We rent guest-service machines to trade fairs, museums and clinics. We now need a wheeled telepresence robot, through which a host elsewhere drives about, sees and talks to visitors.

1. We take 100 a year. The works cost should stay under 4,000 euros each.
2. It stands 1,050 mm tall, within 20 mm whatever way the head looks. It is at most 560 mm wide, the clear width of our vans' bays, and 620 mm deep. It turns on the spot within a 700 mm circle.
3. It weighs no more than 45 kg, since two people lift it into a van.
4. The head camera turns by motor at least 130 degrees to each side, and 25 degrees up and down.
5. The chest mount takes any VESA 75 screen. Some clients fit a drinks table there instead, with 3 kg on it.
6. It does at least 1 m/s on the level. With the table on, it climbs ramps of 1 in 12 and crosses door sills of 10 mm.
7. From full speed down such a ramp, its emergency stop halts it within 1 m. It then stays there with the power off.
8. Children push it and guests lean on it. It must take 100 N sideways at the top of the head, and 150 N down on the screen while it stands, without falling or breaking. Someone will also force the head round by hand.
9. It works indoors for 8 hours on one charge at a mean draw of 45 W. The on-board supply is 24 V, and our chargers give 29.4 V and 4 A overnight.
10. Our depot must be able to replace any scraped piece of the body's outside with hand tools, leaving head and wheels in place.
11. The maker is a small sheet-metal and machine shop with two assemblers and no lifting gear. There is money for simple forms and jigs, but none for hard moulds.

# The design

**What pushes, and where it would tip**

The robot is tall and narrow, so tipping rules the layout. With the table's 3 kg it may weigh 48 kg, or 471 N. A ramp of 1 in 12 pulls it back with 39 N.

A sideways push acts about 1.04 m up. With wheels 496 mm apart, 45 kg resists at most 45 × 9.81 × 0.248 / 1.04 = 105 N. The 100 N target therefore pushes the wheels as far out as the width allows. It also forbids a light robot.

**Three wheels on the floor, three more in waiting**

Two driven wheels of 310 mm stand on the body's middle line, with one castor behind. I weigh two other layouts:

- A two-wheeled balancer falls when its power is cut, and need 7 cuts it.
- Rigid castors front and rear fail at a ramp. One 190 mm ahead of the axle stands 190 / 12 = 16 mm up when the drive wheels reach the foot, and lifts them off.

Three contacts always bear, but a lean on the screen tips them forward. A nose wheel therefore hangs 5 mm clear of the floor, 122 mm ahead of the axle. Its trailing arm is sprung with about 115 N at the wheel, and gives way to sills and ramps. At a ramp's foot the wheel has to rise by 116 / 12 − 5 = 4.7 mm, and at a sill by 5 mm, so a bumper on a post stops it at 8.5 mm. With 21 mm of lift, a heavy lean on the driving robot would dip it by 12 degrees, down to its front skirt. A solenoid bolt shoots over the hanging arm whenever the brakes close, so the wheel is rigid at rest and in an emergency stop. Only where a sill, a ramp's foot or a heavy lean already holds the arm up can't the bolt pass, and the wheel can then rise as far as the bumper. Two acetal rollers, 8 mm clear, catch a push from the front or side.

With 150 N on the screen, 269 mm ahead of the axle, and the weight's centre an estimated 45 mm behind it, the nose wheel carries about (150 × 0.269 − 437 × 0.045) / 0.122 = 170 N. The nod raises that to some 235 N. The bolt is rated at 1,200 N.

**Lead-acid, for price and for ballast**

Eight hours at 45 W take 360 Wh. Two 12 V, 20 Ah lead-acid blocks in series hold 480 Wh and weigh 12.4 kg. A lithium pack of about 4 kg would help need 3, but it costs more, and the sideways limit would drop to about 86 N. The blocks stand crosswise over the castor, low and far back, so that braking leaves weight there.

**Wheels that keep their knocks to themselves**

On the ramp each wheel needs 39 × 0.155 / 2 = 3.0 N m. A 10 mm sill met from rest needs at most about 411 × 0.155 × 0.353 = 22.5 N m from both wheels together.

Each gear motor gives 1.6 N m at 230 rpm. A belt on pulleys of 20 and 60 teeth makes that 4.6 N m after losses, with a peak of 14, at 77 rpm. That is 1.24 m/s.

A wheel straight on the 12 mm gearbox shaft would save the belt, but every sill would strike the gearbox's bearings. Instead a 20 mm C45 axle runs in two 6004 bearings in a turned aluminium housing. If one wheel carries all 471 N, the keyed section sees 471 × 67 / 642 = 49 MPa. The wheel discs are sand cast in A356, which suits 200 a year and a simple pattern. Their foam tyres can't puncture.

Spring-applied brakes of 0.2 N m sit on the rotors. Through 42:1 they hold 2 × 0.2 × 42 / 0.155 = 108 N at the tyres, against the ramp's 39 N.

**A head that can be forced**

The neck is two balls of 60 mm radius. The tilt axis runs through the upper ball's centre, so the opening in the head stays close round the ball as it nods.

For pan, a stepper of 0.26 N m drives a hollow spindle 4:1, which gives 0.5 N m rated and 1 N m at its peak. Neck and head, an estimated 1.6 kg with a radius of gyration below 0.1 m, need at most 0.25 N m to reach 90 degrees/s in 0.1 s. The spindle's bearings are 56 mm apart. A push of 100 N on the head puts 100 × (190 + 56) / 56 = 440 N on the upper one, which is rated at 2.9 kN.

For tilt, a self-locking worm motor of 0.5 N m drives 3:1 and gives 1.4 N m. The head, an estimated 0.8 kg, needs well under 1 N m. Its gear wheel is squeezed between friction washers and slips at about 1.8 N m. The angle sensor reads the shaft behind that clutch, so a forced head loses no position. At 30.5 degrees, steel horns meet steel ears.

**A frame that works without its skin**

A load-bearing shell would be lighter, but need 10 wants it to come off. So three 3 mm aluminium decks, at 56, 429 and 789 mm, are joined by four posts and four leaning struts of 20 mm aluminium tube. Brackets are laser cut and bent, which is the maker's trade and needs no special tools. Two 4 mm steel arms carry the screen from the top deck.

Castor bridge and battery tray are aluminium too. With them and the tubes in steel the robot would weigh 47.4 kg; aluminium saves 2.9 kg. The tubes have 2 mm walls, and 8 mm end tabs that give their M5 screws 7 mm of thread. The 100 N push bends each post with only 100 / 4 × 177 / 787 = 6 MPa. With all 471 N on the castor and its wheel swung aside, the 3 mm bridge sees at most 471 × 45 × 106 / (151 × 183) = 81 MPa. The drive brackets stay steel: all 471 N on one wheel bend their 4 mm wall with up to 471 × 74 / 293 = 119 MPa, too near the yield of aluminium sheet that can be bent.

**Fourteen skins from seven forms**

A 20,000 euro injection mould would add 200 euros to each of a year's robots, for one panel. ABS sheet is vacuum formed instead, to walls of 3.2 mm (2.5 mm on the head). The four upper panels share one form, the lower front and rear another, and the two skirts a third. The shoulder cap is formed whole and sawn into two like halves. Openings are routed or drilled afterwards.

Forming can't release the neck's upper ball, which narrows at both ends, nor give the lower one its floor and posts, so both are laser sintered in PA12. Clips and blocks are printed in ABS, so that they can be cemented to the panels.

Each upright panel stands on blocks screwed from below and snaps onto the deck above. Ribs on the side panels back their neighbours' edges, and a strip under each half of the shoulder cap backs the other half's.

**Leads through moving places**

The head's four leads pass the spindle's 22 mm bore. A rubber grip holds them at the top, and a free length below takes the twist. Power and signal looms rise through separate holes in the shelf. Motors, sensors, computer, monitor and castor are bought, and the four circuit boards are made to drawing.

**Built in lifts that two people can manage**

Nose unit, castor unit, drives, middle deck and top deck are each built on the bench and then joined. Neck, head and wheels follow. The batteries go in from behind, at 6.2 kg each. Upper panels, lower panels, skirts and screen come last.

For repair the skirts come off first, then the lower panels. The upper panels' screws are then in reach under the shelf; the front one also needs the screen off. At each level the front and rear panels come off before the side ones, whose ribs lie behind them.

The halves of the shoulder cap slide out to the sides, 1 mm under the neck. A whole cap with its screws under the neck would come off only after the head. The screws stand 63.5 mm from the middle, outside the neck's 59 mm, and a hex key has 60 mm of room under the level head.

**Check against the brief**

1. Cost: not costed. A priced parts list, with the hours of work, has to show less than 4,000 euros before release. Formed skins, sheet brackets, lead-acid blocks and bought drives serve it.
2. Size: met. Height is 1,037 to 1,059 mm, width 550 over the tyres, depth 557 over the screen, and the turning circle 616. The limits are 1,030 to 1,070, 560, 620 and 700.
3. Mass: not shown. I estimate 44.5 kg, or 47.5 kg with the table's load, and use that in 5 to 8. The wider set in 8 may add 0.5 kg at most, so all parts have to be weighed, with that set, before the design is released.
4. Camera: met, with 150 and 30 degrees against 130 and 25.
5. Mount: met for VESA 75, with four holes 75 mm apart; the table is to be tested. With it on, the castor lifts on the level above 9.81 × 26 / 309 = 0.83 m/s², so the controller ramps at 0.7.
6. Driving: met by calculation at 1.24 m/s, with 3.0 of 4.6 N m on the ramp and 22.5 of 28 N m at the sill. Whether the wider set in 8 clears both is still to be checked.
7. Stop: to be tested. (108 − 39) / 47.5 = 1.45 m/s² gives 0.53 m plus the brakes' closing time. Holding is met, with 108 N against 39 N.
8. Sideways push: missed. I estimate 87 N straight to the side, and less at a slant. The nose wheel and rollers must become a wider set, with each tipping line over 100 × 1.04 / 437 = 0.238 m from the weight's centre once the robot leans on it. Its places have to be worked out within the sizes in 2, and the push tested from all sides; they may cost clearance that the ramps in 6 need. Leaning on the screen: it doesn't fall at rest, and nods by about 3 degrees. Even at a corner of the screen, some 150 × 0.22 = 33 N m then stand against 437 × 0.14 = 61 N m; the top deck's bending is to be tested. Forced head: to be tested.
9. Running time and recharge: to be tested. The day takes 75 % of the nominal charge.
10. Repair: met for panels, skirts and shoulder cap. The neck's two balls come off only after the head, and the buyer has still to say whether they count as body.
11. Maker: met, with seven simple forms, no hard moulds and no hoist, since nothing heavier than the robot itself is lifted.

Some weak spots remain, and I accept only the last. A push on the face with the wheels chocked is held only to about 70 N. One from behind tips it at 437 × 0.167 / 1.04 = 70 N or less. The wider set in 8 must hold both to 100 N. A heavy lean while the robot drives finds the nose arm unlocked, and the robot dips about 6 degrees, until the arm meets its bumper. That dip has to be tested. A battery change means taking off the rear skirt and the lower rear panel.

**Still open**

The model that follows doesn't have the wider set in 8 yet, and there is no release without it, the priced parts list in 1 and the weighing in 3. The buyer's answer in 10 is open too.

design.py (build123d, millimetres) builds the pieces and their assembly, and ends with product, the parts list, where each made piece names the folder of its shop programs. Its other words: bodies: what moves as one, the first standing still; joins: how the copies of a body hold; joints: a tree, each at 0 in the pose drawn; stops: copies that meet at the end of a range; couples: gears, screws, belts and cables; rolls: how it runs on the floor; springs: their two ends; cables: drawn only; order: each copy with the way it comes from, and how far; show: about six seconds of the product at work; along: threaded on before the wire is fixed; carries: the load of its use; yearly: how many are made in a year; spec: the ratings, loads, sizes and flows of such a product; drives: what moves each axis; tools: tool points with their payload. Part 1 of 5:

FILE: design.py
"""The wheel axle lies along x, and the robot looks toward -y."""

import math
from functools import cache

from build123d import *


# ---------------------------------------------------------------- sizes

# Shell
WALL = 3.2  # ABS sheet as formed
SEAM = 0.8
BODY_R, BELLY_Z, FLANK_R = 277, 145, 1900  # the flank is one arc, widest at the belly
SKIRT_Z, WAIST_Z, CREASE_Z, SHOULDER_Z = 77, 445, 775, 809
CREASE_R = 8
CROWN_R = 71  # the shoulder's cone ends here, at the flat top under the neck and round it
CURL_R, SKIRT_LEAN = 18, 5
SEAM_X = 183  # upright seams below the waist
ARCH_R = 162
PORT_Z, PORT_PITCH, PORT_D, PORT_HOLE = 243, 54, 30, 27
GRILLE_BAR, GRILLE_PITCH = 1, 3.9
SONAR_X, SONAR_ZS, SONAR_D, SONAR_HOLE = 32, (97, 149), 18, 15
RING_Z, RING_D, RING_HOLE = 632, 62, 50
MIC_X, MIC_Z, MIC_HOLE = 50, 755, 12  # behind the screen
ARM_SLOT, ARM_SLOT_ZS = 8, (702, 731)  # ways for the screen arm
LEAD_Z, LEAD_GROMMET = 690, (35, 28)  # hole and bore, which an HDMI plug passes
SCREEN_LEADS = {"picture": (-6, 0, 5), "supply": (5, 5, 3.5), "touch": (5, -5, 3.5)}  # place in the grommet, diameter
WINDOW, WINDOW_Z, WINDOW_R = (100, 96), 519, 10  # service window in the back
VENT_W, VENT_L, VENT_ZS = 8, 90, (625, 643, 661, 679)  # air outlets in the back
GLUE = 0.1  # bond line
HEAD_RELIEF, NOTCH_R = 12, 5  # in the skirts

# Panel blocks: angles count from the middle of each panel
BLOCK_W, BLOCK_LAND, BLOCK_HOLE = 20, 10, (5, 8)  # the hole takes an M4 insert
SILL_R, SILL_TOP, SILL_ANGLES = 246, 97, (28, 45, 135, 152)  # these count from the front
HEEL_R, HEEL_TOP, HEEL_ANGLE = 234, 467, 26.5
WAIST_ANGLE, TOP_ANGLE = 18.5, 22.5
WAIST_CLIP_W, TOP_CLIP_W, CLIP_H, CLIP_JAW, CLIP_PLAY = 24, 16, 14, 12, 0.6
PRONG_T, PRONG_L, CATCH, CATCH_AT, CATCH_SLOT = 2.4, 25, 1.2, 18, 5.5
DIMPLE_D, DIMPLE_DEEP, DIMPLE_PITCH = 4, 0.6, 8  # two blind holes in the panel take each block's pegs
DIMPLE_ZS = {"sill": 88, "waist": 435, "heel": 458, "top": 795}
BLOCK_CLEAR = 5.5  # the blocks' screws float in the decks

# Seam ribs: each is cemented along an upright edge of a side panel, and its strip backs the neighbour's edge
RIB_T, RIB_WEB, RIB_DEEP, RIB_PLAY, RIB_TIP = 3, 4, 24, 0.2, 0.8  # strip, web, the web's depth under the skin, its gap to a deck's rim, relief at the foot
RIB_ZS = {"lower": (98, 409), "upper": (410, 794)}  # the upper ribs reach down past the shelf, and back the corners of all panels
RIB_HALF, RIB_PEG_OFF, RIB_PEG_ZS = {"lower": 8, "upper": 11}, 6.5, {"lower": (130, 380), "upper": (480, 740)}  # square to the seam's plane

# Frame
DECK_T = 3
BASE_Z, SHELF_Z, TOP_Z = 56, 429, 789  # upper faces of the three decks
BASE_R, BASE_X, SHELF_R, TOP_R = 256, 214, 244, 124
TUBE, TUBE_WALL, TUBE_R = 20, 2, 2.5
TAB, TAB_T, TAB_PITCH = (60, 26), 8, 42
POST = (135, 172)
STRUT_FOOT_R, STRUT_HEAD_R = 175, 100
CASTOR_Y, CASTOR_H, CASTOR_D, CASTOR_TRAIL, CASTOR_HOLES, CASTOR_ROOM = 190, 100, 75, 30, (61.5, 51.5), 72
BRIDGE_T, BRIDGE_X, BRIDGE_FOOT, BRIDGE_YS = 3, 74, 101, (86, 226)
BRIDGE_SCREWS = [(x, y) for x in (-91, 91) for y in (100, 208)]
BATTERY, BATTERY_Y, BATTERY_GAP, BATTERY_POLE = (181, 77, 167), 169, 8, (78, 25, 159)  # crosswise and far back, so that braking leaves weight on the castor
TRAY_T, TRAY_H, TRAY_PLAY, TRAY_LIP, TRAY_SCREWS = 2, 34, 4, 160, [(-55, 115), (55, 115)]
PAD, PAD_X = (26, 158, 12), 79  # they lift the batteries clear of the castor's nuts
STRAP, TIE_ROD, TIE_X = (124, 32, 16), 210, 48
LINK_FUSE, LINK_FUSE_X, LINK_EAR = (36, 14, 30), 29, 2
BAFFLE_Y, BAFFLE_W, BAFFLE_TOP, BAFFLE_FOOT = -245, 172, 277, 36
BAFFLE_SCREWS = [(-60, -220), (60, -220)]
SPEAKER_W, SPEAKER_CUT, SPEAKER_PITCH, SPEAKER_FRAME_T, SPEAKER_RIM = 52, 48, 42, 1, 2.6
DUCT_FLANGE, DUCT_THROAT, DUCT_MOUTH, DUCT_END = (56, 3), (44, 50), (30, 42), 8.4  # bores and outsides; it ends so far under the skin
SEAL_T = 6  # foam, before the panel presses it
SPEAKER_BOX, SPEAKER_BOX_WALL, SPEAKER_LEAD = (62, 48), 2.4, (0, -23)
RANGER = (18, -25, 27)  # thread, and its ends from the baffle
SERVICE_AT, SERVICE_LEAN, SERVICE_W, SERVICE_T = (0, 230, 505), 11.5, 116, 3
SERVICE_ENDS, SERVICE_CHEEK, SERVICE_FOOT, SERVICE_FOOT_YS = (-48, 60), 20, 84, (150, 198)
SERVICE_SCREWS = [(x, y) for x in (-74, 74) for y in (159, 189)]
STOP_AT, SWITCH_AT, FUSE_AT, CHARGE_AT = (0, 28), (32, -20), (0, -20), (-32, -20)
RESET_AT, RELEASE_AT = (-36, 28), (36, 28)  # one starts the drives again, and one frees the brakes while it is held
FAN_AT, FAN_W, FAN_H, FAN_PITCH, FAN_BORE = (0, 128), 60, 15, 50, 57
GROMMET_HOLE, GROMMET_BORE = 20, 15
GROMMETS = {"power": (100, -100), "signal": (-100, -100), "battery": (62, 125), "service": (-62, 125), "sensor": (-30, -215)}

# Nose wheel: it hangs clear of the floor on a sprung arm, which gives way to sills and ramps and is locked while the brakes are closed
NOSE_Y, NOSE_GAP, NOSE_D, NOSE_W, NOSE_HUB = -122, 5, 75, 32, 36
NOSE_PIVOT, PIVOT_BUSH = (-222, 74), (10, 5.5, 15, 1)  # the bush's seat, length, flange and flange's thickness
FORK_T, FORK_INSIDE, FORK_BOSS, FORK_TOP, FORK_WEB = 3, 37, 9, 16, (28, 84)  # the arm; its sizes count from the pivot
SPRING_Y, BUMPER_Y, LOCK_Y, SPRING_SLOT = 54, 76, 93, (5, 9)  # from the pivot
NOSE_SPRING = dict(wire=3, outer=23, active_coils=7.5, free_length=62.5)  # 115 N at the wheel, and 4 N more for each mm of lift
BUMPER, BUMPER_STUD, BUMPER_POST = (15, 20), 10, (4, 15, 20)  # the post's bore, outside and length
LOCK_D, LOCK_L, LOCK_PILOT, LOCK_FLANGE, LOCK_STUDS, LOCK_STUD_L = 25, 45, 14, 3, 20, 16
LOCK_BOLT, LOCK_OUT, LOCK_STROKE, LOCK_PLAY = 8, 6.5, 7, 1  # shim washers under the head of the spring's screw set the play
NOSE_T, NOSE_FLANGE, NOSE_FOOT_YS, NOSE_TOP_YS, NOSE_ARCH = 4, 52, (-206, -138), (-186, -86), (-102, 72)  # the cheeks; the axle's ends rise into the arch
NOSE_SCREW_X, NOSE_SCREW_EDGE, NOSE_DECK_T, NOSE_DECK_RIM = 41, 10, 3, 3
NOSE_WINDOW, NOSE_WINDOW_Y, NOSE_NOTCH = (64, 118), -137, (52, -190)  # in the base, and in the front skirt

# Tail rollers: they hang clear of the floor behind the castor, and catch a push from the front or the side
TAIL_Y, TAIL_GAP, TAIL_D, TAIL_TREAD, TAIL_END = 243, 8, 40, 16, 18
TAIL_T, TAIL_XS, TAIL_YS, TAIL_BOSS, TAIL_LEG, TAIL_PLAY = 4, (122, 150), (141, 207), 9, 19, 2  # the bracket, and its room in the skirt

# Wheel drive: distances along the axle count from the robot's middle
AXLE_Z, WHEEL_X, TYRE_W = 155, 248, 54
RIM_R, LIP_R, RIM_HALF, LIP_OUT, DISC_OUT = 99, 105, 20, 22, 17
HUB_HOLE, HUB_FLOOR, HUB_BOSS, HUB_WASHER = 48, 2, 44, (8.5, 30, 6)
TREAD_BLOCKS = 120
STUDS, STUD_D, STUD_AT = 48, 5, (146, 21)  # on each shoulder
TYRE_STRETCH = 2.5
WALL_X, WALL_T, WALL_W, WALL_FLANGE = 172, 4, 110, 44  # drive bracket
WALL_BASE_W, WALL_WAIST = 170, (-20, 45)  # it widens toward its foot between these heights over the axle
WALL_SCREW_X, WALL_FOOT_Y, WALL_HEAD_Y = 146, 70, 38
AXLE_D, AXLE_FROM, AXLE_TO = 20, 121, 249
WHEEL_BEARING, WHEEL_BEARING_XS = (20, 42, 12), (124, 161.5)  # 6004
HOUSING_FROM, HOUSING_D, HOUSING_FLANGE, HOUSING_PILOT, HOUSING_PCD = 118, 54, (78, 10), 50, 65
PULLEY_X, PULLEY_L = 180, 28
KEY_W, KEY_L, KEY_DEPTH, KEY_XS = 6, 25, 3.5, (193.5, 231)  # DIN 6885
MOTOR_SHAFT, MOTOR_KEY, MOTOR_KEY_DEPTH, MOTOR_KEY_X = (12, 32), (4, 20), 2.5, 191  # DIN 6885
WHEEL_TEETH, WHEEL_BELT_TEETH = (60, 20), 73
MOTOR_SWING = 135  # from straight above the axle: the motors lie low and behind it
GEARBOX_D, GEARBOX_PCD, GEARBOX_PILOT, TENSION = 56, 44, 32, 3  # the motor slides by TENSION
JACK_X, JACK_L, JACK_HEAD = 149, 25, 3.5  # a screw in the axle housing pushes it out
GUARD_R, GUARD_T, GUARD_GAP, GUARD_HOLE = 164, 2, 40, 58
GUARD_SCREWS = [(-72, 0), (65, -45), (65, 45)]

# Neck
BALL_R, NECK_R, NECK_WALL = 60, 47, 2.5
LOW_BALL_Z, TILT_Z, NECK_SEAM_Z = 853, 938, 893
BALL_TOP = 28  # the upper ball ends this far above the tilt axis
NECK_POSTS = [(-19, -33), (19, -33)]
SLEEVE_SCREWS = [(0, -30), (0, 30)]

# Pan drive
PAN_RANGE = 150
PILLAR_R, PILLAR_L, CAP_HOLE = 63.5, 70, 76  # the cap's screws stand outside the neck
CAP_STRIP = (16, 52)  # its width, and how far from the middle it begins, so that it slides past the pillars
PAN_BEARING, PAN_BEARING_ZS = (30, 42, 7), (787, 843)  # 6806
PAN_HOUSING_D, PAN_HOUSING_H, PAN_PILOT, PAN_PCD = 68, 62, 47, 58
SPINDLE_FROM, SPINDLE_TOP, SPINDLE_BORE, SPINDLE_FLANGE = 760, 866, 22, (72, 8)
PAN_PULLEY_Z, PAN_PULLEY_L = 765, 16
PAN_TEETH, PAN_BELT_TEETH = (80, 20), 120
STEPPER_W, STEPPER_L, STEPPER_CAP, STEPPER_PITCH, STEPPER_PILOT = 42.3, 34, 18, 31, 22  # NEMA 17
STEPPER_PLATE, STEPPER_DROP, STEPPER_PILLAR, STEPPER_SLIDE = (76, 44), 25, 30, 4
STOP_R, STOP_ANGLE, STOP_PIN, STOP_HOLE, STOP_SUNK = 27.5, 45, (4, 12), 3.97, 6.5
HOME_Z, HOME_SEAT, HOME_SEAT_D, HOME_TARGET = 817, 32.8, 16, 12
AERIAL_AT, TOP_LEAD_HOLE = (80, 0), (-74, 0)
BUSH_T, BUSH_GRIP, BUSH_SEAT = 5, 0.3, 26
NECK_LEADS = {"camera": (4, -4, 3.5), "laser": (-4, -4, 2.5), "tilt motor": (4, 4, 3), "tilt angle": (-4, 4, 2.5)}  # place in the spindle, diameter

# Tilt drive
TILT_RANGE = 30
TILT_STOP = TILT_RANGE + 0.5  # a forced head ends here, with the horns of its arms on the ears of the cheeks
EAR_Y, EAR_W, EAR_X, HORN_L, HORN_W = -27, 14, 33, 29, 5  # the ears pass ahead of the tilt wheel
CHEEK_X, CHEEK_T, CHEEK_W, CHEEK_FOOT, CHEEK_FRONT, CHEEK_TOP = 14, 3, 28, 35, 18, 23
CHEEK_SCREWS = (29, 7.5)
STAYS, STAY_D, STAY_SPIGOT, STAY_THREAD = [(-10, -16), (-10, 16)], 9, (5.97, 6, 2.5), 10  # they hold the cheeks in line; spigot, its hole, its length
TILT_BEARING, TILT_FLANGE, TILT_SEAT, TILT_LEAD_IN = (8, 16, 5), (18, 1.1), 15.99, 0.3  # F688
TILT_SHIM = (8.1, 10, 0.5)  # chosen to leave 0.1 of end play
MODULE, TILT_TEETH, BACKLASH, GEAR_X, GEAR_W, MOTOR_DIP = 0.8, (54, 18), 0.06, 22, 6, 30
WORM_HOLES = [(x, y) for x in (-25, 8) for y in (-9, 9)]
CLUTCH_D, LINING_T, SPRING_H = 20, 1, 0.75
ARM_X, ARM_T, ARM_IN, ARM_SCREWS = 29, 3, 11, (17.5, (-10, 2))
SHAFT_ENDS, SHAFT_FLAT = (-39, 43), 3
POT_EARS = 15.5

# Head: its own frame has the origin on the tilt axis and turns with it
HEAD_PITCH = 15
HEAD_AT = (0, 5, 30)  # middle of its widest section
HEAD_A, HEAD_B, HEAD_DOME = 109, 141, 69  # half width, half length, height of the dome
CHEEK_R, CHIN_SLOPE, HEAD_WALL, HEAD_SEAM = 16, 31, 2.5, 0.5
EYE_Y, EYE_T, LENS_Z, LENS_D, LENS_HOLE = -126, 2.5, 35, 22, 19
SHELL_SCREWS, SHELL_BOSS = [(-90, -47), (90, -47), (0, 134)], 14
SHELL_BOSS_D, SHELL_BOSS_BORE, SHELL_HOLE = 7.5, 3.8, 9  # the screws' seats, their bores, and their clearance holes in the formed shell
COLLAR_R, COLLAR_SLOT, LIP_H = BALL_R + 0.8, 9, 4  # opening for the neck
TURRET_Y, TURRET_D, TURRET_H, TURRET_STEM = -74, 17, 6.5, 12
CRADLE_Z, CRADLE_T, CRADLE_POSTS = 64, 3, (67, 37)
CAMERA_Y, CAMERA_W, CAMERA_L, CAMERA_SCREW = -80, 36, 24, 11
LASER_PLUG, LASER_PLUG_AT = (7, 22, 6), (-32, 8)  # on the camera deck

# Screen
SCREEN_AT, SCREEN_LEAN = (0, -269, 723), 7.5
SCREEN, SCREEN_DEEP, PICTURE, MASK = (214, 168, 18), 30, (171, 126), (204, 146)
SCREEN_KEYS, POWER_KEY = (38, 58, 78), (12, 28)  # three keys to each side of the power key; its place and width
VESA = 75
SCREEN_PLUG, SCREEN_PLUGS = (24, 14, 14), {"picture": (-66, -30), "supply": (66, -28), "touch": (66, -46)}  # angled plugs in its back
MOUNT_T, MOUNT_X, MOUNT_PLAY, MOUNT_SCREWS = 2.5, 30, 0.2, (50, 9)
SCREEN_ARM_T, SCREEN_ARM_YS = 4, (-118, -62)
SCREEN_ARM_SCREWS = [(x, y) for x in (-10, 10) for y in (-105, -75)]

# Standard parts: shoulder screws ISO 7379 with M6, and the washers that go with them
SHOULDER_D, SHORT_SHOULDER, LONG_SHOULDER, SHOULDER_HEAD, SHOULDER_NECK, SHOULDER_THREAD = 8, 40, 50, (13, 5.5), (4.6, 2.6), 11
SHOULDER_HOLES = (8.1, 6.1)  # for the shoulder, and for the thread
WASHERS = {5: (5.3, 10, 1), 6: (6.4, 12, 1.6), 8: (8.4, 16, 1.6)}  # ISO 7089

# The spring's screw sets the height of the nose wheel's deck.
SPRING_L = LONG_SHOULDER + WASHERS[6][2] - WASHERS[8][2] - FORK_T
NOSE_DECK_Z = NOSE_PIVOT[1] + FORK_TOP + SPRING_L + NOSE_DECK_T

# Boards: middle, deck, size, and where their connectors stand
BOARD_T, BOARD_LIFT, BOARD_EDGE, BOARD_CORNER, BOARD_SPAN = 1.6, 9, 5, 3, 150
BOARDS = {
    "Power board": ((0, -128, NOSE_DECK_Z), (180, 120)),
    "Motor board": ((0, -22, BASE_Z), (130, 80)),
    "Control board": ((0, -148, SHELF_Z), (156, 100)),
    "Audio board": ((-113, 0, SHELF_Z), (50, 70)),
}
PLUGS = {
    "Power board": {
        "battery": (-60, 50), "drive": (60, 50), "charge": (-82, 20), "stop": (-82, -6), "lock": (-82, -22), "right brake": (-82, -31), "left brake": (-82, -40),
        "control": (-52, -53), "audio": (10, -53), "fan": (30, -53), "screen": (44, -53), "computer": (64, -53)},
    "Motor board": {"supply": (0, 31), "right motor": (-34, 31), "left motor": (34, 31), "control": (0, -33)},
    "Control board": {
        "power": (50, 43), "motors": (-48, 43), "computer": (24, 43), "right encoder": (-24, 43), "left encoder": (-10, 43), "pan encoder": (4, 43),
        "pan motor": (71, 16), "tilt motor": (71, -24), "home": (-71, 28), "tilt angle": (-71, 14), "ranger": (-71, -2), "laser": (-71, -18),
        "sonar 1": (-54, -44), "sonar 2": (-36, -44), "sonar 3": (-8, -44), "sonar 4": (10, -44), "button": (28, -44), "ring": (42, -44)},
    "Audio board": {"supply": (0, -28), "computer": (18, 0), "right speaker": (-18, -14), "left speaker": (-18, -2), "right microphone": (-18, 12), "left microphone": (0, 28)},
}
ITX, ITX_HOLE, ITX_LIFT = 170, 3.96, 10  # mini-ITX, with its sockets toward +x
ITX_HOLES = [(ITX / 2 - back, ITX / 2 - side) for side, back in ((6.35, 10.16), (6.35, 165.1), (163.83, 165.1), (163.83, 33.02))]  # its holes C, H, J and F

# Standard parts: head diameter, head height, key
CAP_HEADS = {3: (5.5, 3, 2.5), 4: (7, 4, 3), 5: (8.5, 5, 4), 6: (10, 6, 5), 8: (13, 8, 6)}  # ISO 4762
BUTTON_HEADS = {3: (5.7, 1.65, 2), 4: (7.6, 2.2, 2.5), 5: (9.5, 2.75, 3), 6: (10.5, 3.3, 4), 8: (14, 4.4, 5)}  # ISO 7380
SCREW_FLANGE = (9.4, 0.8)  # ISO 7380-2, M4
PILLARS = {3: (5.5, 6), 4: (7, 8)}  # across flats, length of the threads
CLINCH = {3: (4.2, 6.3, 1.5), 4: (5.4, 7.9, 2), 5: (6.4, 8.7, 2), 6: (8.7, 11, 4)}  # hole, body, height
CLEAR = {3: 3.4, 4: 4.5, 5: 5.5, 6: 6.6, 8: 9}
PITCH = {3: 0.5, 4: 0.7, 5: 0.8, 6: 1, 8: 1.25}
HTD5 = dict(pitch=5, width=15, back=1.168, land=0.572, tooth=[(0.58, 1.942), (1.069, 1.608), (1.436, 0.969), (1.8, 0)], groove=(2.16, 3.25, 3.05, 1.48), flange=1.5, hub=8, length=PULLEY_L)
GT2 = dict(pitch=2, width=6, back=0.376, land=0.254, tooth=[(0.216, 0.706), (0.481, 0.471), (0.68, 0)], groove=(0.75, 1.3, 1.12, 0.5), flange=1, hub=7, length=PAN_PULLEY_L)

# ---------------------------------------------------------------- helpers

UP, DOWN = (Align.CENTER, Align.CENTER, Align.MIN), (Align.CENTER, Align.CENTER, Align.MAX)
FLIP = Rot(180, 0, 0)
CUT = Mode.SUBTRACT


def sin(degrees):
    return math.sin(math.radians(degrees))


def cos(degrees):
    return math.cos(math.radians(degrees))


def tan(degrees):
    return math.tan(math.radians(degrees))


def grid(x, y, middle=(0, 0)):
    """The four corners, x and y to either side of the middle."""
    return [(middle[0] + i * x, middle[1] + j * y) for i in (-1, 1) for j in (-1, 1)]


def board_holes(name, middle=(0, 0)):
    """A screw at each corner, and on a long board one more in the middle of each long edge."""
    x, y = (size / 2 - BOARD_EDGE for size in BOARDS[name][1])
    return grid(x, y, middle) + (grid(0, y, middle)[:2] if 2 * x > BOARD_SPAN else [])


def polar(r, angles):
    """Points on a circle; the angles count from the robot's front toward +x."""
    return [(r * sin(a), -r * cos(a)) for a in angles]


def facing(angle):
    """Turns a piece's +x to that angle from the robot's front."""
    return Rot(0, 0, angle - 90)


def nearest(shapes, point):
    return min(shapes, key=lambda s: (s.center() - Vector(point)).length)


def outline(points, plane=Plane.XY):
    """A closed sketch through points; a third number rounds that corner."""
    with BuildSketch(plane) as sketch:
        with BuildLine():
            Polyline(*[p[:2] for p in points], close=True)
        make_face()
        for x, y, r in (p for p in points if len(p) == 3):
            fillet(nearest(sketch.vertices(), (x, y)), r)
    return sketch.sketch


def turned(points):
    """The half section (radius, z) of a turned piece."""
    return outline(points, Plane.XZ)


def folded(points, thickness, plane):
    """The section of bent sheet, which lies to the left of the way through points. Inside radii are one thickness."""
    points = [Vector(p) for p in points]
    normals = [Vector(0, 0, 1).cross(b - a).normalized() for a, b in zip(points, points[1:])]
    near, far = [], []
    for p, a, b in zip(points, normals[:1] + normals, normals + normals[-1:]):
        q, turn = p + (a + b) * (thickness / (1 + a.dot(b))), a.cross(b).Z
        radii = [] if abs(turn) < 1e-6 else [2 * thickness, thickness][:: 1 if turn > 0 else -1]
        near.append((p.X, p.Y, *radii[:1]))
        far.append((q.X, q.Y, *radii[1:]))
    return outline(near + far[::-1], plane)


def holes(points, d):
    """Round holes in the sketch that is being drawn."""
    with Locations(*points):
        Circle(d / 2, mode=CUT)


def bores(places, d, depth=None):
    """Holes in the part that is being built, down each place's -z; without a depth, through a thin wall."""
    with Locations(*places):
        Cylinder(d / 2, depth or 16, align=DOWN if depth else Align.CENTER, mode=CUT)


def tapped(places, d, depth):
    """Blind threads, drilled three pitches deeper."""
    bores(places, d, depth)
    bores(places, core(d), depth + 3 * PITCH[d])


def core(d):
    return round(d - PITCH[d] + 0.01, 1)


def belt_span(kind, teeth, belt_teeth):
    """The distance between two pulleys at which their belt is tight."""
    r1, r2 = (n * kind["pitch"] / (2 * math.pi) for n in teeth)
    span = belt_teeth * kind["pitch"] / 3
    for _ in range(30):
        a = math.asin((r1 - r2) / span)
        span = (belt_teeth * kind["pitch"] - r1 * (math.pi + 2 * a) - r2 * (math.pi - 2 * a)) / (2 * math.cos(a))
    return span


def on_belt(kind, teeth, belt_teeth, s, h=0):
    """The point s along the belt from the top of the first pulley, and h outside its pitch line."""
    r1, r2 = (n * kind["pitch"] / (2 * math.pi) for n in teeth)
    span = belt_span(kind, teeth, belt_teeth)
    a = math.asin((r1 - r2) / span)
    run, wrap = span * math.cos(a), r2 * (math.pi - 2 * a)
    if s < run:
        return (r1 + h) * math.sin(a) + s * math.cos(a), (r1 + h) * math.cos(a) - s * math.sin(a)
    if s < run + wrap:
        t = math.pi / 2 - a - (s - run) / r2
        return span + (r2 + h) * math.cos(t), (r2 + h) * math.sin(t)
    s -= run + wrap
    if s < run:
        return span + (r2 + h) * math.sin(a) - s * math.cos(a), -(r2 + h) * math.cos(a) - s * math.sin(a)
    t = a - math.pi / 2 - (s - run) / r1
    return (r1 + h) * math.cos(t), (r1 + h) * math.sin(t)


def mesh_angles(kind, teeth, belt_teeth):
    """How far each of the two pulleys is turned for its grooves to take the belt's teeth."""
    spots = [on_belt(kind, teeth, belt_teeth, (k + 0.5) * kind["pitch"]) for k in range(belt_teeth)]
    (x1, y1), (x2, y2) = min(spots), max(spots)
    return math.degrees(math.atan2(y1, x1)) % (360 / teeth[0]), math.degrees(math.atan2(y2, x2 - belt_span(kind, teeth, belt_teeth)))


def flank(z, inset=0):
    """The body's radius at height z, below the crease."""
    return BODY_R - FLANK_R + math.sqrt((FLANK_R - inset) ** 2 - (z - BELLY_Z) ** 2)


def on_skin(across, z):
    """A place on a panel that faces +x; its z is the outward normal, and its y points up the flank or the shoulder."""
    if z < CREASE_Z:
        r, lean = flank(z), math.degrees(math.asin((z - BELLY_Z) / FLANK_R))
    else:
        lean = math.degrees(math.atan2(flank(CREASE_Z) - CROWN_R, CROWN_Z - CREASE_Z))
        r = flank(CREASE_Z) - (z - CREASE_Z) * tan(lean)
    return Rot(0, 0, math.degrees(math.asin(across / r))) * Plane((r, 0, z), x_dir=(0, 1, 0), z_dir=(cos(lean), 0, sin(lean))).location


def near(angles, middle, within=45):
    return [a for a in angles if abs((a - middle + 180) % 360 - 180) <= within]


# ---------------------------------------------------------------- sizes that follow from the others

BASE_UNDER, SHELF_UNDER, TOP_UNDER = BASE_Z - DECK_T, SHELF_Z - DECK_T, TOP_Z - DECK_T
FLOOR_Z, CROWN_Z = BASE_UNDER - WALL, TOP_Z + PILLAR_L + WALL
TRAY_Z = CASTOR_H + BRIDGE_T
TRAY_FLOOR, CASTOR_SCREWS = TRAY_Z + TRAY_T, grid(CASTOR_HOLES[0] / 2, CASTOR_HOLES[1] / 2, (0, CASTOR_Y))
BATTERY_Z, BATTERY_OFF = TRAY_FLOOR + PAD[2], (BATTERY[1] + BATTERY_GAP) / 2
TIE_RODS = [(s * TIE_X, BATTERY_Y) for s in (-1, 1)]
NOSE_X, NOSE_DECK_UNDER = (LONG_SHOULDER - NOSE_T) / 2, NOSE_DECK_Z - NOSE_DECK_T  # inner face of a cheek
NOSE_AXLE = (NOSE_Y - NOSE_PIVOT[0], NOSE_GAP + NOSE_D / 2 - NOSE_PIVOT[1])  # from the pivot
NOSE_FEET, NOSE_TOPS = ([(s * NOSE_SCREW_X, y) for s in (-1, 1) for y in (front + NOSE_SCREW_EDGE, back - NOSE_SCREW_EDGE)] for front, back in (NOSE_FOOT_YS, NOSE_TOP_YS))
SPRING_AT, BUMPER_AT = (0, NOSE_PIVOT[0] + SPRING_Y), (0, NOSE_PIVOT[0] + BUMPER_Y)
NOSE_SWING = math.degrees(math.asin((FORK_TOP + SPRING_L - BUMPER_POST[2] - BUMPER[1]) / math.hypot(FORK_WEB[1], FORK_TOP)) - math.atan2(FORK_TOP, FORK_WEB[1]))  # it lifts the wheel by 8.5; sills and ramps need 5
TAIL_Z = TAIL_GAP + TAIL_D / 2
MOTOR_SPAN, PAN_SPAN = belt_span(HTD5, WHEEL_TEETH, WHEEL_BELT_TEETH), belt_span(GT2, PAN_TEETH, PAN_BELT_TEETH)
GEAR_SPAN = MODULE * sum(TILT_TEETH) / 2
WALL_OUT, CHEEK_OUT = WALL_X + WALL_T, CHEEK_X + CHEEK_T
QUARTERS, DIAGONALS = (0, 90, 180, 270), (45, 135, 225, 315)
SILLS = [s * a for a in SILL_ANGLES for s in (-1, 1)]
WAISTS, HEELS, TOPS = ([q + s * a for q in QUARTERS for s in (-1, 1)] for a in (WAIST_ANGLE, HEEL_ANGLE, TOP_ANGLE))
POST_SCREWS = [(x, y + s * TAB_PITCH / 2) for x, y in grid(*POST) for s in (-1, 1)]
FRONT_POST_SCREWS, REAR_POST_SCREWS = ([p for p in POST_SCREWS if side * p[1] > 0] for side in (-1, 1))
FOOT_SCREWS, HEAD_SCREWS = ([tuple((facing(a) * Pos(r, s * TAB_PITCH / 2)).position)[:2] for a in DIAGONALS for s in (-1, 1)] for r in (STRUT_FOOT_R, STRUT_HEAD_R))
STRUT_RISE, STRUT_IN = TOP_UNDER - SHELF_Z - 2 * TAB_T, STRUT_FOOT_R - STRUT_HEAD_R
STRUT_LEAN, STRUT_L = math.degrees(math.atan2(STRUT_IN, STRUT_RISE)), math.hypot(STRUT_IN, STRUT_RISE)
STEPPER_PILLARS = [(s * STEPPER_PILLAR, PAN_SPAN) for s in (-1, 1)]
BOARD_HOLES = {name: board_holes(name, at) for name, (at, _) in BOARDS.items()}
HIGH_STANDOFFS = BOARD_HOLES["Control board"] + BOARD_HOLES["Audio board"]
PORTS = [on_skin(k * PORT_PITCH, PORT_Z) for k in (-1, 0, 1)]
SONARS = [on_skin(s * SONAR_X, z) for z in SONAR_ZS for s in (-1, 1)]
MICS, RING, LEAD = [on_skin(s * MIC_X, MIC_Z) for s in (-1, 1)], on_skin(0, RING_Z), on_skin(0, LEAD_Z)
SONAR_LEADS = [(s * SONAR_X, z - PORT_Z) for s in (-1, 1) for z in SONAR_ZS]  # on the baffle
SPEAKER_HOLES = grid(SPEAKER_PITCH / 2, SPEAKER_PITCH / 2)
SPEAKER_SCREWS = [(s * PORT_PITCH + x, y) for s in (-1, 1) for x, y in SPEAKER_HOLES]
STOP_PINS = [STOP_ANGLE + s * (PAN_RANGE + 2 + math.degrees(STOP_PIN[0] / STOP_R)) for s in (-1, 1)]

# Frames of the units
BAFFLE = Plane((0, BAFFLE_Y, PORT_Z), x_dir=(1, 0, 0), z_dir=(0, -1, 0)).location
FACE = facing(0)  # the front panels
SPEAKERS, DUCT_ENDS = [BAFFLE * Pos(s * PORT_PITCH, 0) for s in (-1, 1)], [FACE * at * Pos(0, 0, -DUCT_END) for at in PORTS[::2]]
SERVICE = Plane(SERVICE_AT, x_dir=(-1, 0, 0), z_dir=(0, cos(SERVICE_LEAN), sin(SERVICE_LEAN))).location
ON_SCREEN = Pos(SCREEN_AT) * Rot(90 - SCREEN_LEAN, 0, 0)  # z toward the viewer, y up the screen
ACROSS = Plane((0, 0, 0), x_dir=(0, 0, 1), z_dir=(1, 0, 0)).location  # z along the robot's +x, x up
DRIVE = Pos(0, 0, AXLE_Z) * ACROSS
NOSE = Pos(0, *NOSE_PIVOT)
LOCK = NOSE * Pos(-NOSE_X - NOSE_T, LOCK_Y, FORK_BOSS + LOCK_PLAY + LOCK_BOLT / 2) * ACROSS * FLIP  # on the right cheek; z points away from it
LOCK_STUD_SPOTS = [(0, s * LOCK_STUDS) for s in (-1, 1)]
TILT = Pos(0, 0, TILT_Z)
HEAD = TILT * Rot(-HEAD_PITCH, 0, 0)
GEARS = TILT * Plane((0, 0, 0), x_dir=(0, cos(MOTOR_DIP), -sin(MOTOR_DIP)), z_dir=(1, 0, 0)).location
WORM = Pos(CHEEK_X, GEAR_SPAN * cos(MOTOR_DIP), -GEAR_SPAN * sin(MOTOR_DIP)) * ACROSS * Rot(0, 0, 180)  # from the tilt axis
POT = Pos(-CHEEK_OUT, 0, 0) * ACROSS * FLIP  # from the tilt axis
LENS = Pos(0, EYE_Y, LENS_Z) * Rot(90, 0, 0)  # in the head
CAMERA = Pos(0, CAMERA_Y, LENS_Z) * Rot(90, 0, 0)  # in the head
TURRET_K = (HEAD_AT[1] - TURRET_Y) / HEAD_B
TURRET_LEAN = math.degrees(math.atan(HEAD_DOME / HEAD_B * TURRET_K / math.sqrt(1 - TURRET_K**2)))
TURRET = Pos(0, TURRET_Y, HEAD_AT[2] + HEAD_DOME * math.sqrt(1 - TURRET_K**2)) * Rot(TURRET_LEAN, 0, 0)  # in the head
LASER = Pos(0, -TURRET_D / 2 + 1.5, TURRET_H / 2) * Rot(90 - TURRET_LEAN, 0, 0)  # in the turret; it points as the camera does


# ---------------------------------------------------------------- shell


@cache
def bell(inset=0):
    """Half section of the body, or of what lies that far inside it. It runs on below the skirt's seam."""
    crease, crown = (flank(CREASE_Z), CREASE_Z), (CROWN_R, CROWN_Z)
    with BuildSketch() as section:
        with BuildLine():
            ThreePointArc((flank(0), 0), (BODY_R, BELLY_Z), crease)
            Polyline(crease, crown, (-20, CROWN_Z), (-20, 0), (flank(0), 0))
        make_face()
        for corner in (crease, crown):
            fillet(nearest(section.vertices(), corner), CREASE_R)
        if inset:
            offset(amount=-inset, kind=Kind.INTERSECTION)
        split(bisect_by=Plane.YZ)
    *others, arc = section.edges().sort_by(lambda edge: edge.length * (edge.geom_type == GeomType.CIRCLE))
    return Face(Wire([*others, Edge.make_spline([arc @ (k / 16) for k in range(17)], [arc % 0, arc % 1])]))  # as a spline, since the arc's centre lies beyond the axis


def hull(inset, low, high, wall=None, section=bell):
    """The body between two heights: solid, or a wall of that thickness."""
    outside, inside = section(inset), wall and section(inset + wall)
    with BuildPart() as body:
        with BuildSketch(Plane.XZ):
            add(outside)
            if wall:
                add(inside, mode=CUT)
            with Locations((0, low)):
                Rectangle(2 * BODY_R, high - low, align=Align.MIN, mode=Mode.INTERSECT)
        revolve(axis=Axis.Z)
    return body.part.rotate(Axis.Z, 180)


@cache
def band(low, high):
    """The shell's wall between two level seams."""
    return hull(0, low + SEAM / 2, high - SEAM / 2, WALL)


def dish_section(inset, top):
    rim = lambda z: flank(SKIRT_Z) + (z - SKIRT_Z) * tan(SKIRT_LEAN) - inset / cos(SKIRT_LEAN)
    floor = FLOOR_Z + inset
    return [(0, floor), (rim(floor), floor, CURL_R - inset), (rim(top), top), (0, top)]


def dish(inset=0, top=SKIRT_Z + 10):
    """The dish from which the skirts are cut."""
    with BuildPart() as body:
        revolve(turned(dish_section(inset, top)), Axis.Z)
    return body.part


def tub(inset):
    """Half section of the body where its flank runs on into the dish."""
    with BuildSketch() as section:
        add(bell(inset))
        add(outline(dish_section(inset, CREASE_Z)), mode=Mode.INTERSECT)
    return section.face()


def pegs(kind):
    """Where the two pegs of a block stand on the inside of a panel; z points into the wall."""
    return [on_skin(s * DIMPLE_PITCH / 2, DIMPLE_ZS[kind]) * Pos(0, 0, -WALL) for s in (-1, 1)]


def dimples(**angles):
    """The places of a panel's dimples; each kind of block stands at its angle to both sides of the middle."""
    return [Rot(0, 0, s * angle) * at for kind, angle in angles.items() for s in (-1, 1) for at in pegs(kind)]


END_DIMPLES, SIDE_DIMPLES = (dimples(sill=angle, waist=WAIST_ANGLE) for angle in SILL_ANGLES[:2])
UPPER_DIMPLES = dimples(heel=HEEL_ANGLE, top=TOP_ANGLE)


def rib_pegs(level, side=1):
    """Where the two pegs of a side panel's left (-1) or right (1) rib stand; z points into the wall."""
    if level == "lower":
        spots = [on_skin(side * math.sqrt(flank(z) ** 2 - (SEAM_X + RIB_PEG_OFF) ** 2), z) for z in RIB_PEG_ZS[level]]
    else:
        spots = [Rot(0, 0, side * 45) * on_skin(-side * RIB_PEG_OFF, z) for z in RIB_PEG_ZS[level]]
    return [at * Pos(0, 0, -WALL) for at in spots]


RIB_DIMPLES = {level: rib_pegs(level, -1) + rib_pegs(level) for level in RIB_ZS}


def drill_point(play=0):
    """What a drill leaves of a dimple, or the peg that sits in it with that play"""
    r, deep = DIMPLE_D / 2 - play, DIMPLE_DEEP - play
    tip = [(r / 2, deep + r / 2 / tan(59)), (0, deep + r / 2 / tan(59))] if play else [(0, deep + r / tan(59))]
    with BuildPart() as point:
        revolve(turned([(0, -2), (r, -2), (r, deep), *tip]), Axis.Z)
    return point.part


def sink_dimples(places):
    point = drill_point().transform_geometry(Matrix())  # as splines, like the flank
    with Locations(*places):
        add(point, mode=CUT)


# Each panel faces +x in its own frame.
@cache
def make_lower_rear_panel():
    with BuildPart() as panel:
        add(band(SKIRT_Z, WAIST_Z))
        sink_dimples(END_DIMPLES)
        Box(2 * BODY_R, 2 * SEAM_X - SEAM, 2 * WAIST_Z, align=(Align.MIN, Align.CENTER, Align.MIN), mode=Mode.INTERSECT)
    return panel.part


def make_lower_front_panel():
    with BuildPart() as panel:
        add(make_lower_rear_panel())
        bores(PORTS, PORT_HOLE)
        bores(SONARS, SONAR_HOLE)
    return panel.part


def make_lower_side_panel():
    """It has no skirt: beside the wheel it runs on into the curl of the underside."""
    with BuildPart() as panel:
        add(hull(0, BASE_Z, WAIST_Z - SEAM / 2, WALL, tub))
        sink_dimples(SIDE_DIMPLES + RIB_DIMPLES["lower"])
        split(bisect_by=Plane.YZ.offset(SEAM_X + SEAM / 2))
        with BuildSketch(Plane.YZ):  # wheel arch
            SlotCenterToCenter(2 * AXLE_Z, 2 * ARCH_R, rotation=90)
        extrude(amount=2 * BODY_R, mode=CUT)
    return panel.part


@cache
def upper_quarter():
    with BuildPart() as panel:
        add(band(WAIST_Z, SHOULDER_Z))
        sink_dimples(UPPER_DIMPLES)
        with Locations(Rot(0, 0, -45) * Pos(SEAM / 2, SEAM / 2)):
            Box(BODY_R, BODY_R, 2 * SHOULDER_Z, align=Align.MIN, mode=Mode.INTERSECT)
    return panel.part


def make_upper_side_panel():
    with BuildPart() as panel:
        add(upper_quarter())
        sink_dimples(RIB_DIMPLES["upper"])
    return panel.part


def make_upper_front_panel():
    slot_y = MOUNT_X - SCREEN_ARM_T / 2
    with BuildPart() as panel:
        add(upper_quarter())
        with BuildSketch(Plane.YZ):
            with Locations(*[(s * slot_y, sum(ARM_SLOT_ZS) / 2) for s in (-1, 1)]):
                SlotCenterToCenter(ARM_SLOT_ZS[1] - ARM_SLOT_ZS[0], ARM_SLOT, rotation=90)
        extrude(amount=BODY_R, mode=CUT)
        bores([RING], RING_HOLE)
        bores(MICS, MIC_HOLE)
        bores([LEAD], LEAD_GROMMET[0])
    return panel.part


def make_upper_rear_panel():
    with BuildPart() as panel:
        add(upper_quarter())
        with BuildSketch(Plane.YZ):
            with Locations((0, WINDOW_Z)):
                RectangleRounded(*WINDOW, WINDOW_R)
            with Locations(*[(0, z) for z in VENT_ZS]):
                SlotCenterToCenter(VENT_L, VENT_W)
        extrude(amount=BODY_R, mode=CUT)
    return panel.part


def skirt_holes(side):
    """Screw holes in the front (-1) or rear (1) skirt, and the front one's reliefs for the heads under the base."""
    mine = lambda points: [p for p in points if side * p[1] > ARCH_R + 4]
    return {BLOCK_CLEAR: mine(polar(SILL_R, SILLS)), **({HEAD_RELIEF: mine(POST_SCREWS + BAFFLE_SCREWS + NOSE_FEET)} if side < 0 else {})}


# Notches from a skirt's straight edge: middle, width and how far they reach. The rear skirt slides in from behind, over the tail rollers
SKIRT_NOTCHES = {
    -1: [(0, *NOSE_NOTCH)],
    1: [(s * sum(TAIL_XS) / 2, TAIL_XS[1] - TAIL_XS[0] + 2 * TAIL_PLAY, TAIL_YS[1] + TAIL_PLAY) for s in (-1, 1)] + [(x, HEAD_RELIEF, y + HEAD_RELIEF / 2) for x, y in BRIDGE_SCREWS if y > ARCH_R],
}


def skirt(side):
    with BuildPart() as tray:
        add(dish(0, SKIRT_Z - SEAM / 2))
        add(dish(WALL), mode=CUT)
        split(bisect_by=Plane((0, side * ARCH_R, 0), z_dir=(0, side, 0)))
        Box(2 * SEAM_X - SEAM, 2 * BODY_R, 2 * WAIST_Z, mode=Mode.INTERSECT)  # the upright seams run through to the underside
        for d, points in skirt_holes(side).items():
            bores([(*p, FLOOR_Z) for p in points], d)
        with BuildSketch():
            for x, width, reach in SKIRT_NOTCHES[side]:
                with Locations((x, 0)):
                    RectangleRounded(width, 2 * abs(reach), NOTCH_R)
        extrude(amount=BASE_Z, mode=CUT)
    return tray.part


def make_front_skirt():
    return skirt(-1)


def make_rear_skirt():
    with BuildPart() as tray:
        add(skirt(1))
        with Locations((0, CASTOR_Y)):  # room for the castor to swing
            Cylinder(CASTOR_ROOM, SKIRT_Z, align=UP, mode=CUT)
    return tray.part


def make_shoulder_cap():
    """One of its two like halves. It slides out from under the neck toward +x."""
    with BuildPart() as cap:
        add(band(SHOULDER_Z, CROWN_Z + 10))
        bores([(0, 0, CROWN_Z)], CAP_HOLE)
        bores([(*p, CROWN_Z) for p in polar(PILLAR_R, DIAGONALS)], CLEAR[4])
        split(bisect_by=Plane.YZ.offset(SEAM / 2))
    return cap.part


def make_cap_strip():
    """It is cemented under one edge of each half, and backs the other half's edge."""
    width, start = CAP_STRIP
    with BuildPart() as strip:
        add(hull(WALL + GLUE, SHOULDER_Z + 3, CROWN_Z, RIB_T))
        with Locations((0, -start, 0)):
            Box(width, BODY_R, 2 * CROWN_Z, align=(Align.CENTER, Align.MAX, Align.CENTER), mode=Mode.INTERSECT)
    return strip.part


def block(kind, points, width=BLOCK_W):
    """A block of that side view (radius, z), whose outer face follows the inside of the panels"""
    peg = drill_point(GLUE)
    with BuildPart() as body:
        extrude(turned(points), width / 2, both=True)
        add(hull(WALL + GLUE, min(p[1] for p in points) - 5, max(p[1] for p in points) + 5), mode=Mode.INTERSECT)
        with Locations(*pegs(kind)):
            add(peg)
    return body.part


def make_sill_block():
    inner, outer = SILL_R - BLOCK_LAND, SILL_R + BLOCK_LAND
    with BuildPart() as body:
        add(block("sill", [(inner, BASE_Z), (outer, BASE_Z), (BODY_R, SKIRT_Z + 4), (BODY_R, SILL_TOP), (outer, SILL_TOP), (inner, SKIRT_Z)]))
        bores([Pos(SILL_R, 0, BASE_Z) * FLIP], *BLOCK_HOLE)
    return body.part


def make_heel_block():
    inner, outer = HEEL_R - BLOCK_LAND + 2, HEEL_R + BLOCK_LAND - 2
    with BuildPart() as body:
        add(block("heel", [(inner, SHELF_Z), (outer, SHELF_Z), (outer, WAIST_Z - 6), (BODY_R - 25, WAIST_Z + 4), (BODY_R - 25, HEEL_TOP), (HEEL_R + 4, HEEL_TOP), (inner, WAIST_Z)]))
        bores([Pos(HEEL_R, 0, SHELF_Z) * FLIP], *BLOCK_HOLE)
    return body.part


def clip(kind, edge, deck, reach, width):
    """A fork that slides onto a deck's edge. The ridge on its prong snaps into a slot, and lets go at a pull of 25 to 40 N."""
    web, under, catch, tip = edge + CLIP_PLAY, deck - DECK_T, edge - CATCH_AT, edge - PRONG_L
    face, back = under - CLIP_PLAY, under - CLIP_PLAY - PRONG_T
    jaw = [(reach, deck + CLIP_H), (edge, deck + CLIP_H), (edge - CLIP_JAW, deck + 6), (edge - CLIP_JAW, deck + 1.5), (edge - CLIP_JAW + 3, deck), (web, deck)]
    prong = [(web, face), (catch, under), (catch - CATCH, under + CATCH), (catch - CATCH - 1, under + CATCH), (tip, under - 0.7), (tip, under - 1.7), (web, back, 3)]
    return block(kind, jaw + prong + [(web + 4, back - 4), (reach, back - 4)], width)


def make_waist_clip():
    return clip("waist", SHELF_R, SHELF_Z, SHELF_R + 9, WAIST_CLIP_W)


def make_top_clip():
    return clip("top", TOP_R, TOP_Z, TOP_R + 26, TOP_CLIP_W)


def rib(level, plane, web):
    """A strip behind the seam in that plane, whose z points to the side panel, and a web of that outline along its edge"""
    (low, high), half, peg = RIB_ZS[level], RIB_HALF[level], drill_point(GLUE)
    with BuildPart() as body:
        extrude(outline(web, plane.offset(half)), RIB_WEB, dir=-plane.z_dir)
        add(hull(WALL + GLUE, low, high), mode=Mode.INTERSECT)
        add(hull(WALL + GLUE, low, high, RIB_T))
        with Locations(plane):
            Box(BODY_R, 2 * SHOULDER_Z, 2 * half, align=(Align.MIN, Align.CENTER, Align.CENTER), mode=Mode.INTERSECT)
        with Locations(*rib_pegs(level)):
            add(peg)
    return body.part


# Left and right are as seen from outside the side panel. The lower ribs stand in its frame, and the upper ones lie along x.
@cache
def make_right_lower_rib():
    low, high = RIB_ZS["lower"]
    under = lambda z, deep: (math.sqrt((flank(z) - deep) ** 2 - (SEAM_X + RIB_HALF["lower"]) ** 2), z)
    back = [under(high, RIB_DEEP / 2), under(high - 70, RIB_DEEP), under(low + 70, RIB_DEEP), under(low, RIB_DEEP / 2)]
    return rib("lower", Plane.YZ.offset(SEAM_X), [(BODY_R, low), (BODY_R, high), *back])


def make_left_lower_rib():
    return mirror(make_right_lower_rib(), Plane.XZ)


@cache
def make_right_upper_rib():
    """Its web bears on the rims of the shelf and the top plate."""
    (low, high), shelf, top = RIB_ZS["upper"], SHELF_R + RIB_PLAY, TOP_R + RIB_PLAY
    flanks = [(flank(z) - RIB_DEEP, z) for z in (CREASE_Z - 30, (WAIST_Z + CREASE_Z) / 2, WAIST_Z + 10)]
    back = [(top, high), (top, TOP_UNDER - 4), *flanks, (shelf, SHELF_Z + 4), (shelf, low)]
    standing = rib("upper", Plane.XZ.rotated((0, 0, 45)), [(BODY_R, low), (BODY_R, high), *back])
    with BuildPart() as body:
        add(standing.rotate(Axis.Z, -45).rotate(Axis.Y, 90))
        split(bisect_by=Plane.XY.offset(WALL + RIB_TIP - flank(low)))
    return body.part


def make_left_upper_rib():
    return mirror(make_right_upper_rib(), Plane.XZ)


# Fittings: z is the skin's normal, and the origin lies on the skin.
def port_cup():
    spigot = PORT_HOLE / 2 - GLUE
    with BuildPart() as cup:
        revolve(turned([(0, -2), (spigot - 2, -2), (spigot - 1, 1.2), (PORT_D / 2, 1.2, 0.5), (PORT_D / 2, 0), (spigot, 0), (spigot, -7), (spigot - 0.5, -7.5), (spigot - 2, -7.5), (spigot - 2, -3.5), (0, -3.5)]), Axis.Z)
    return cup.part

def make_port_grille():
    """Thin bars leave seven tenths of its bore open."""
    with BuildPart() as grille:
        add(port_cup())
        with BuildSketch():
            Circle(PORT_HOLE / 2 - GLUE - 2.1)
            with GridLocations(0, GRILLE_PITCH, 1, 5):
                Rectangle(PORT_D, GRILLE_BAR, mode=CUT)
            Rectangle(GRILLE_BAR, PORT_D, mode=CUT)
        extrude(amount=-5, mode=CUT)
    return grille.part


def make_port_ring():
    """The ranger looks out through it."""
    with BuildPart() as rim:
        add(port_cup())
        bores([(0, 0, 0)], RANGER[0] + 2)
    return rim.part


SONAR_BORE, SONAR_SUNK, SONAR_L = 10.1, 2.5, 10


def bezel_outside(spigot, length, d, rim):
    """From the end of the spigot to the face of the rim."""
    return [(spigot / 2 - 0.5, -length), (spigot / 2, 0.5 - length), (spigot / 2, 0), (d / 2, 0), (d / 2, rim)]


SONAR_OUTSIDE = bezel_outside(SONAR_HOLE - GLUE, SONAR_L, SONAR_D, 0.8)
SONAR_INSIDE = [(SONAR_D / 2 - 1.5, 0.8), (SONAR_BORE / 2, -SONAR_SUNK), (SONAR_BORE / 2, -SONAR_L)]


def make_sonar_bezel():
    with BuildPart() as bezel:
        revolve(turned(SONAR_OUTSIDE + SONAR_INSIDE), Axis.Z)
    return bezel.part


RING_LENS_D, RING_LENS_BODY, RING_LENS_FLOOR, RING_LENS_BACK, BUTTON_HOLE = 52, 45, -5, -9, 16.2


def make_ring_bezel():
    spigot, seat, bore = RING_HOLE / 2 - GLUE, RING_LENS_D / 2 + GLUE, RING_LENS_BODY / 2 + GLUE
    with BuildPart() as bezel:
        revolve(turned([(seat, 4), (RING_D / 2, 4, 2), (RING_D / 2, -3), (seat - 3, -3), (seat - 3, 1.5), (seat, 1.5)]), Axis.Z)
        add(RING.inverse() * hull(-GLUE, RING_Z - RING_D, RING_Z + RING_D), mode=CUT)  # its back follows the panel
        revolve(turned([(bore, 1.5), (spigot, 1.5), (spigot, -7), (spigot - 0.5, -7.5), (bore, -7.5)]), Axis.Z)
    return bezel.part


RING_LENS_OUTSIDE = [(r, z + 1.5) for r, z in bezel_outside(RING_LENS_BODY, 1.5 - RING_LENS_BACK, RING_LENS_D, 2)]
RING_LENS_INSIDE = [(RING_LENS_BODY / 2, 3.5), (12, RING_LENS_FLOOR), (BUTTON_HOLE / 2, RING_LENS_FLOOR), (BUTTON_HOLE / 2, RING_LENS_BACK)]


def make_ring_lens():
    with BuildPart() as lens:
        revolve(turned(RING_LENS_OUTSIDE + RING_LENS_INSIDE), Axis.Z)
    return lens.part


# ---------------------------------------------------------------- neck and head


def make_neck_sleeve():
    """The lower ball. It turns with the spindle; its origin lies on the spindle's flange."""
    inner, top, foot = NECK_R - NECK_WALL, NECK_SEAM_Z - SPINDLE_TOP, CROWN_Z + 1 - SPINDLE_TOP
    with BuildPart() as sleeve:
        for mode, wall in ((Mode.ADD, 0), (CUT, NECK_WALL)):
            with Locations((0, 0, LOW_BALL_Z - SPINDLE_TOP)):
                Sphere(BALL_R - wall, mode=mode)
            Cylinder(NECK_R - wall, 2 * (top + wall), mode=mode)
            if not wall:
                with Locations((0, 0, foot)):
                    Box(3 * BALL_R, 3 * BALL_R, top - foot, align=UP, mode=Mode.INTERSECT)
        revolve(turned([(inner + 1, top), (inner + 1, top - 5), (inner - 2.2, top - 2), (inner - 2.2, top + 4), (inner - 0.9, top + 4), (inner - 0.3, top + 3), (inner - 0.3, top)]), Axis.Z)  # spigot for the ball
        with BuildSketch():  # floor, with room for the yoke's feet and the cables
            Circle(BALL_R - 3.5)
            RectangleRounded(2 * CHEEK_FOOT + 4, CHEEK_W + 6, 3, mode=CUT)
            holes(SLEEVE_SCREWS, CLEAR[4])
        extrude(amount=3)
        with Locations(*NECK_POSTS):
            Cylinder(4.5, top, align=UP)
        with Locations(*[(*p, top) for p in NECK_POSTS]):  # the ball's lugs pass through the spigot
            Cylinder(9, 5, align=UP, mode=CUT)
        bores([(*p, top) for p in NECK_POSTS], 4, 8)  # for M3 inserts
    return sleeve.part


def make_neck_ball():
    """The upper ball, about the tilt axis."""
    foot = NECK_SEAM_Z - TILT_Z
    with BuildPart() as ball:
        for mode, wall in ((Mode.ADD, 0), (CUT, NECK_WALL)):
            Sphere(BALL_R - wall, mode=mode)
            Cylinder(NECK_R - wall, BALL_R, align=DOWN, mode=mode)
        with Locations((0, 0, foot)):
            Box(3 * BALL_R, 3 * BALL_R, BALL_TOP - foot, align=UP, mode=Mode.INTERSECT)
        chamfer(ball.edges().filter_by(GeomType.CIRCLE).group_by(Axis.Z)[0].sort_by(SortBy.RADIUS)[-1], 0.6)  # the seam
        with BuildSketch(Plane.XY.offset(foot)):  # lugs
            for x, y in NECK_POSTS:
                with Locations((x * 1.15, y * 1.15)):
                    SlotCenterToCenter(0.3 * math.hypot(x, y), 10, rotation=math.degrees(math.atan2(y, x)))
            Circle(NECK_R - 1, mode=Mode.INTERSECT)
            holes(NECK_POSTS, CLEAR[3])
        extrude(amount=4)
    return ball.part


def oval(section, inset=0):
    """Turns a half section about the head's upright axis, and stretches it to the head's length less the inset."""
    with BuildPart() as round_body:
        revolve(section, Axis.Z)
    return Pos(HEAD_AT) * round_body.part.transform_geometry(Matrix([[1, 0, 0, 0], [0, (HEAD_B - inset) / (HEAD_A - inset), 0, 0], [0, 0, 1, 0], [0, 0, 0, 1]]))


def dome(inset):
    """Half section of the head above its widest line."""
    with BuildSketch(Plane.XZ) as section:
        Ellipse(HEAD_A - inset, HEAD_DOME - inset)
        Rectangle(2 * HEAD_A, 2 * HEAD_A, align=Align.MIN, mode=Mode.INTERSECT)
    return section.sketch


def chin(inset):
    """Half section of the head below its widest line: a round cheek that runs into a shallow cone."""
    r, middle = CHEEK_R - inset, HEAD_A - CHEEK_R
    x, z = middle + r * sin(CHIN_SLOPE), -r * cos(CHIN_SLOPE)
    with BuildSketch(Plane.XZ) as section:
        with BuildLine():
            RadiusArc((middle + r, 0), (x, z), r)
            Polyline((x, z), (20, z - (x - 20) * tan(CHIN_SLOPE)), (20, 0), (middle + r, 0))
        make_face()
    return section.sketch


BEHIND_EYE = Plane.XZ.offset(-EYE_Y - EYE_T)
HEAD_LEVEL = Plane(HEAD_AT)
SHELL_SPOTS, POST_SPOTS = ([(x, y - HEAD_AT[1]) for x, y in points] for points in (SHELL_SCREWS, grid(*CRADLE_POSTS)))  # on that level


def oval_band(inside, outside):
    """Adds a band along the head's widest line to the sketch that is being drawn."""
    Ellipse(outside, outside + HEAD_B - HEAD_A)
    Ellipse(inside, inside + HEAD_B - HEAD_A, mode=CUT)


def eye_gap(half):
    """Opens that band behind the eye."""
    Rectangle(2 * half, 2 * HEAD_B, align=(Align.CENTER, Align.MAX), mode=CUT)


def make_head_top():
    with BuildPart() as shell:
        add(oval(dome(0)))
        add(oval(dome(HEAD_WALL), HEAD_WALL), mode=CUT)
        split(bisect_by=HEAD_LEVEL.offset(HEAD_SEAM / 2))
        split(bisect_by=BEHIND_EYE.offset(-HEAD_SEAM / 2), keep=Keep.BOTTOM)
        bores([TURRET], TURRET_STEM + 2 * GLUE)
    return shell.part


def make_head_bottom():
    with BuildPart() as shell:
        add(oval(chin(0)))
        add(oval(chin(HEAD_WALL), HEAD_WALL), mode=CUT)
        split(bisect_by=HEAD_LEVEL.offset(-HEAD_SEAM / 2), keep=Keep.BOTTOM)
        split(bisect_by=BEHIND_EYE.offset(-HEAD_SEAM / 2), keep=Keep.BOTTOM)
        with BuildSketch():  # it rides round the neck ball, and clears the neck at both ends of its range
            SlotCenterToCenter(COLLAR_SLOT, 2 * COLLAR_R, rotation=90)
            with Locations(*SHELL_SCREWS):
                Circle(SHELL_HOLE / 2)
        extrude(amount=HEAD_DOME, both=True, mode=CUT)
    return shell.part


def make_dome_ring():
    """It stiffens the edge of the head top, and takes the shell screws"""
    with BuildPart() as band:
        with BuildSketch(HEAD_LEVEL.offset(LIP_H + 0.5)):
            oval_band(HEAD_A - 7.5, HEAD_A)
            eye_gap(52)
        extrude(amount=8)
        with Locations(*[(*p, HEAD_AT[2]) for p in SHELL_SCREWS]):
            Cylinder(5, LIP_H + 8.5, align=UP)
        add(oval(dome(HEAD_WALL + GLUE), HEAD_WALL + GLUE), mode=Mode.INTERSECT)
        bores([Pos(*p, HEAD_AT[2]) * FLIP for p in SHELL_SCREWS], 4, 8)  # for M3 inserts
    return band.part
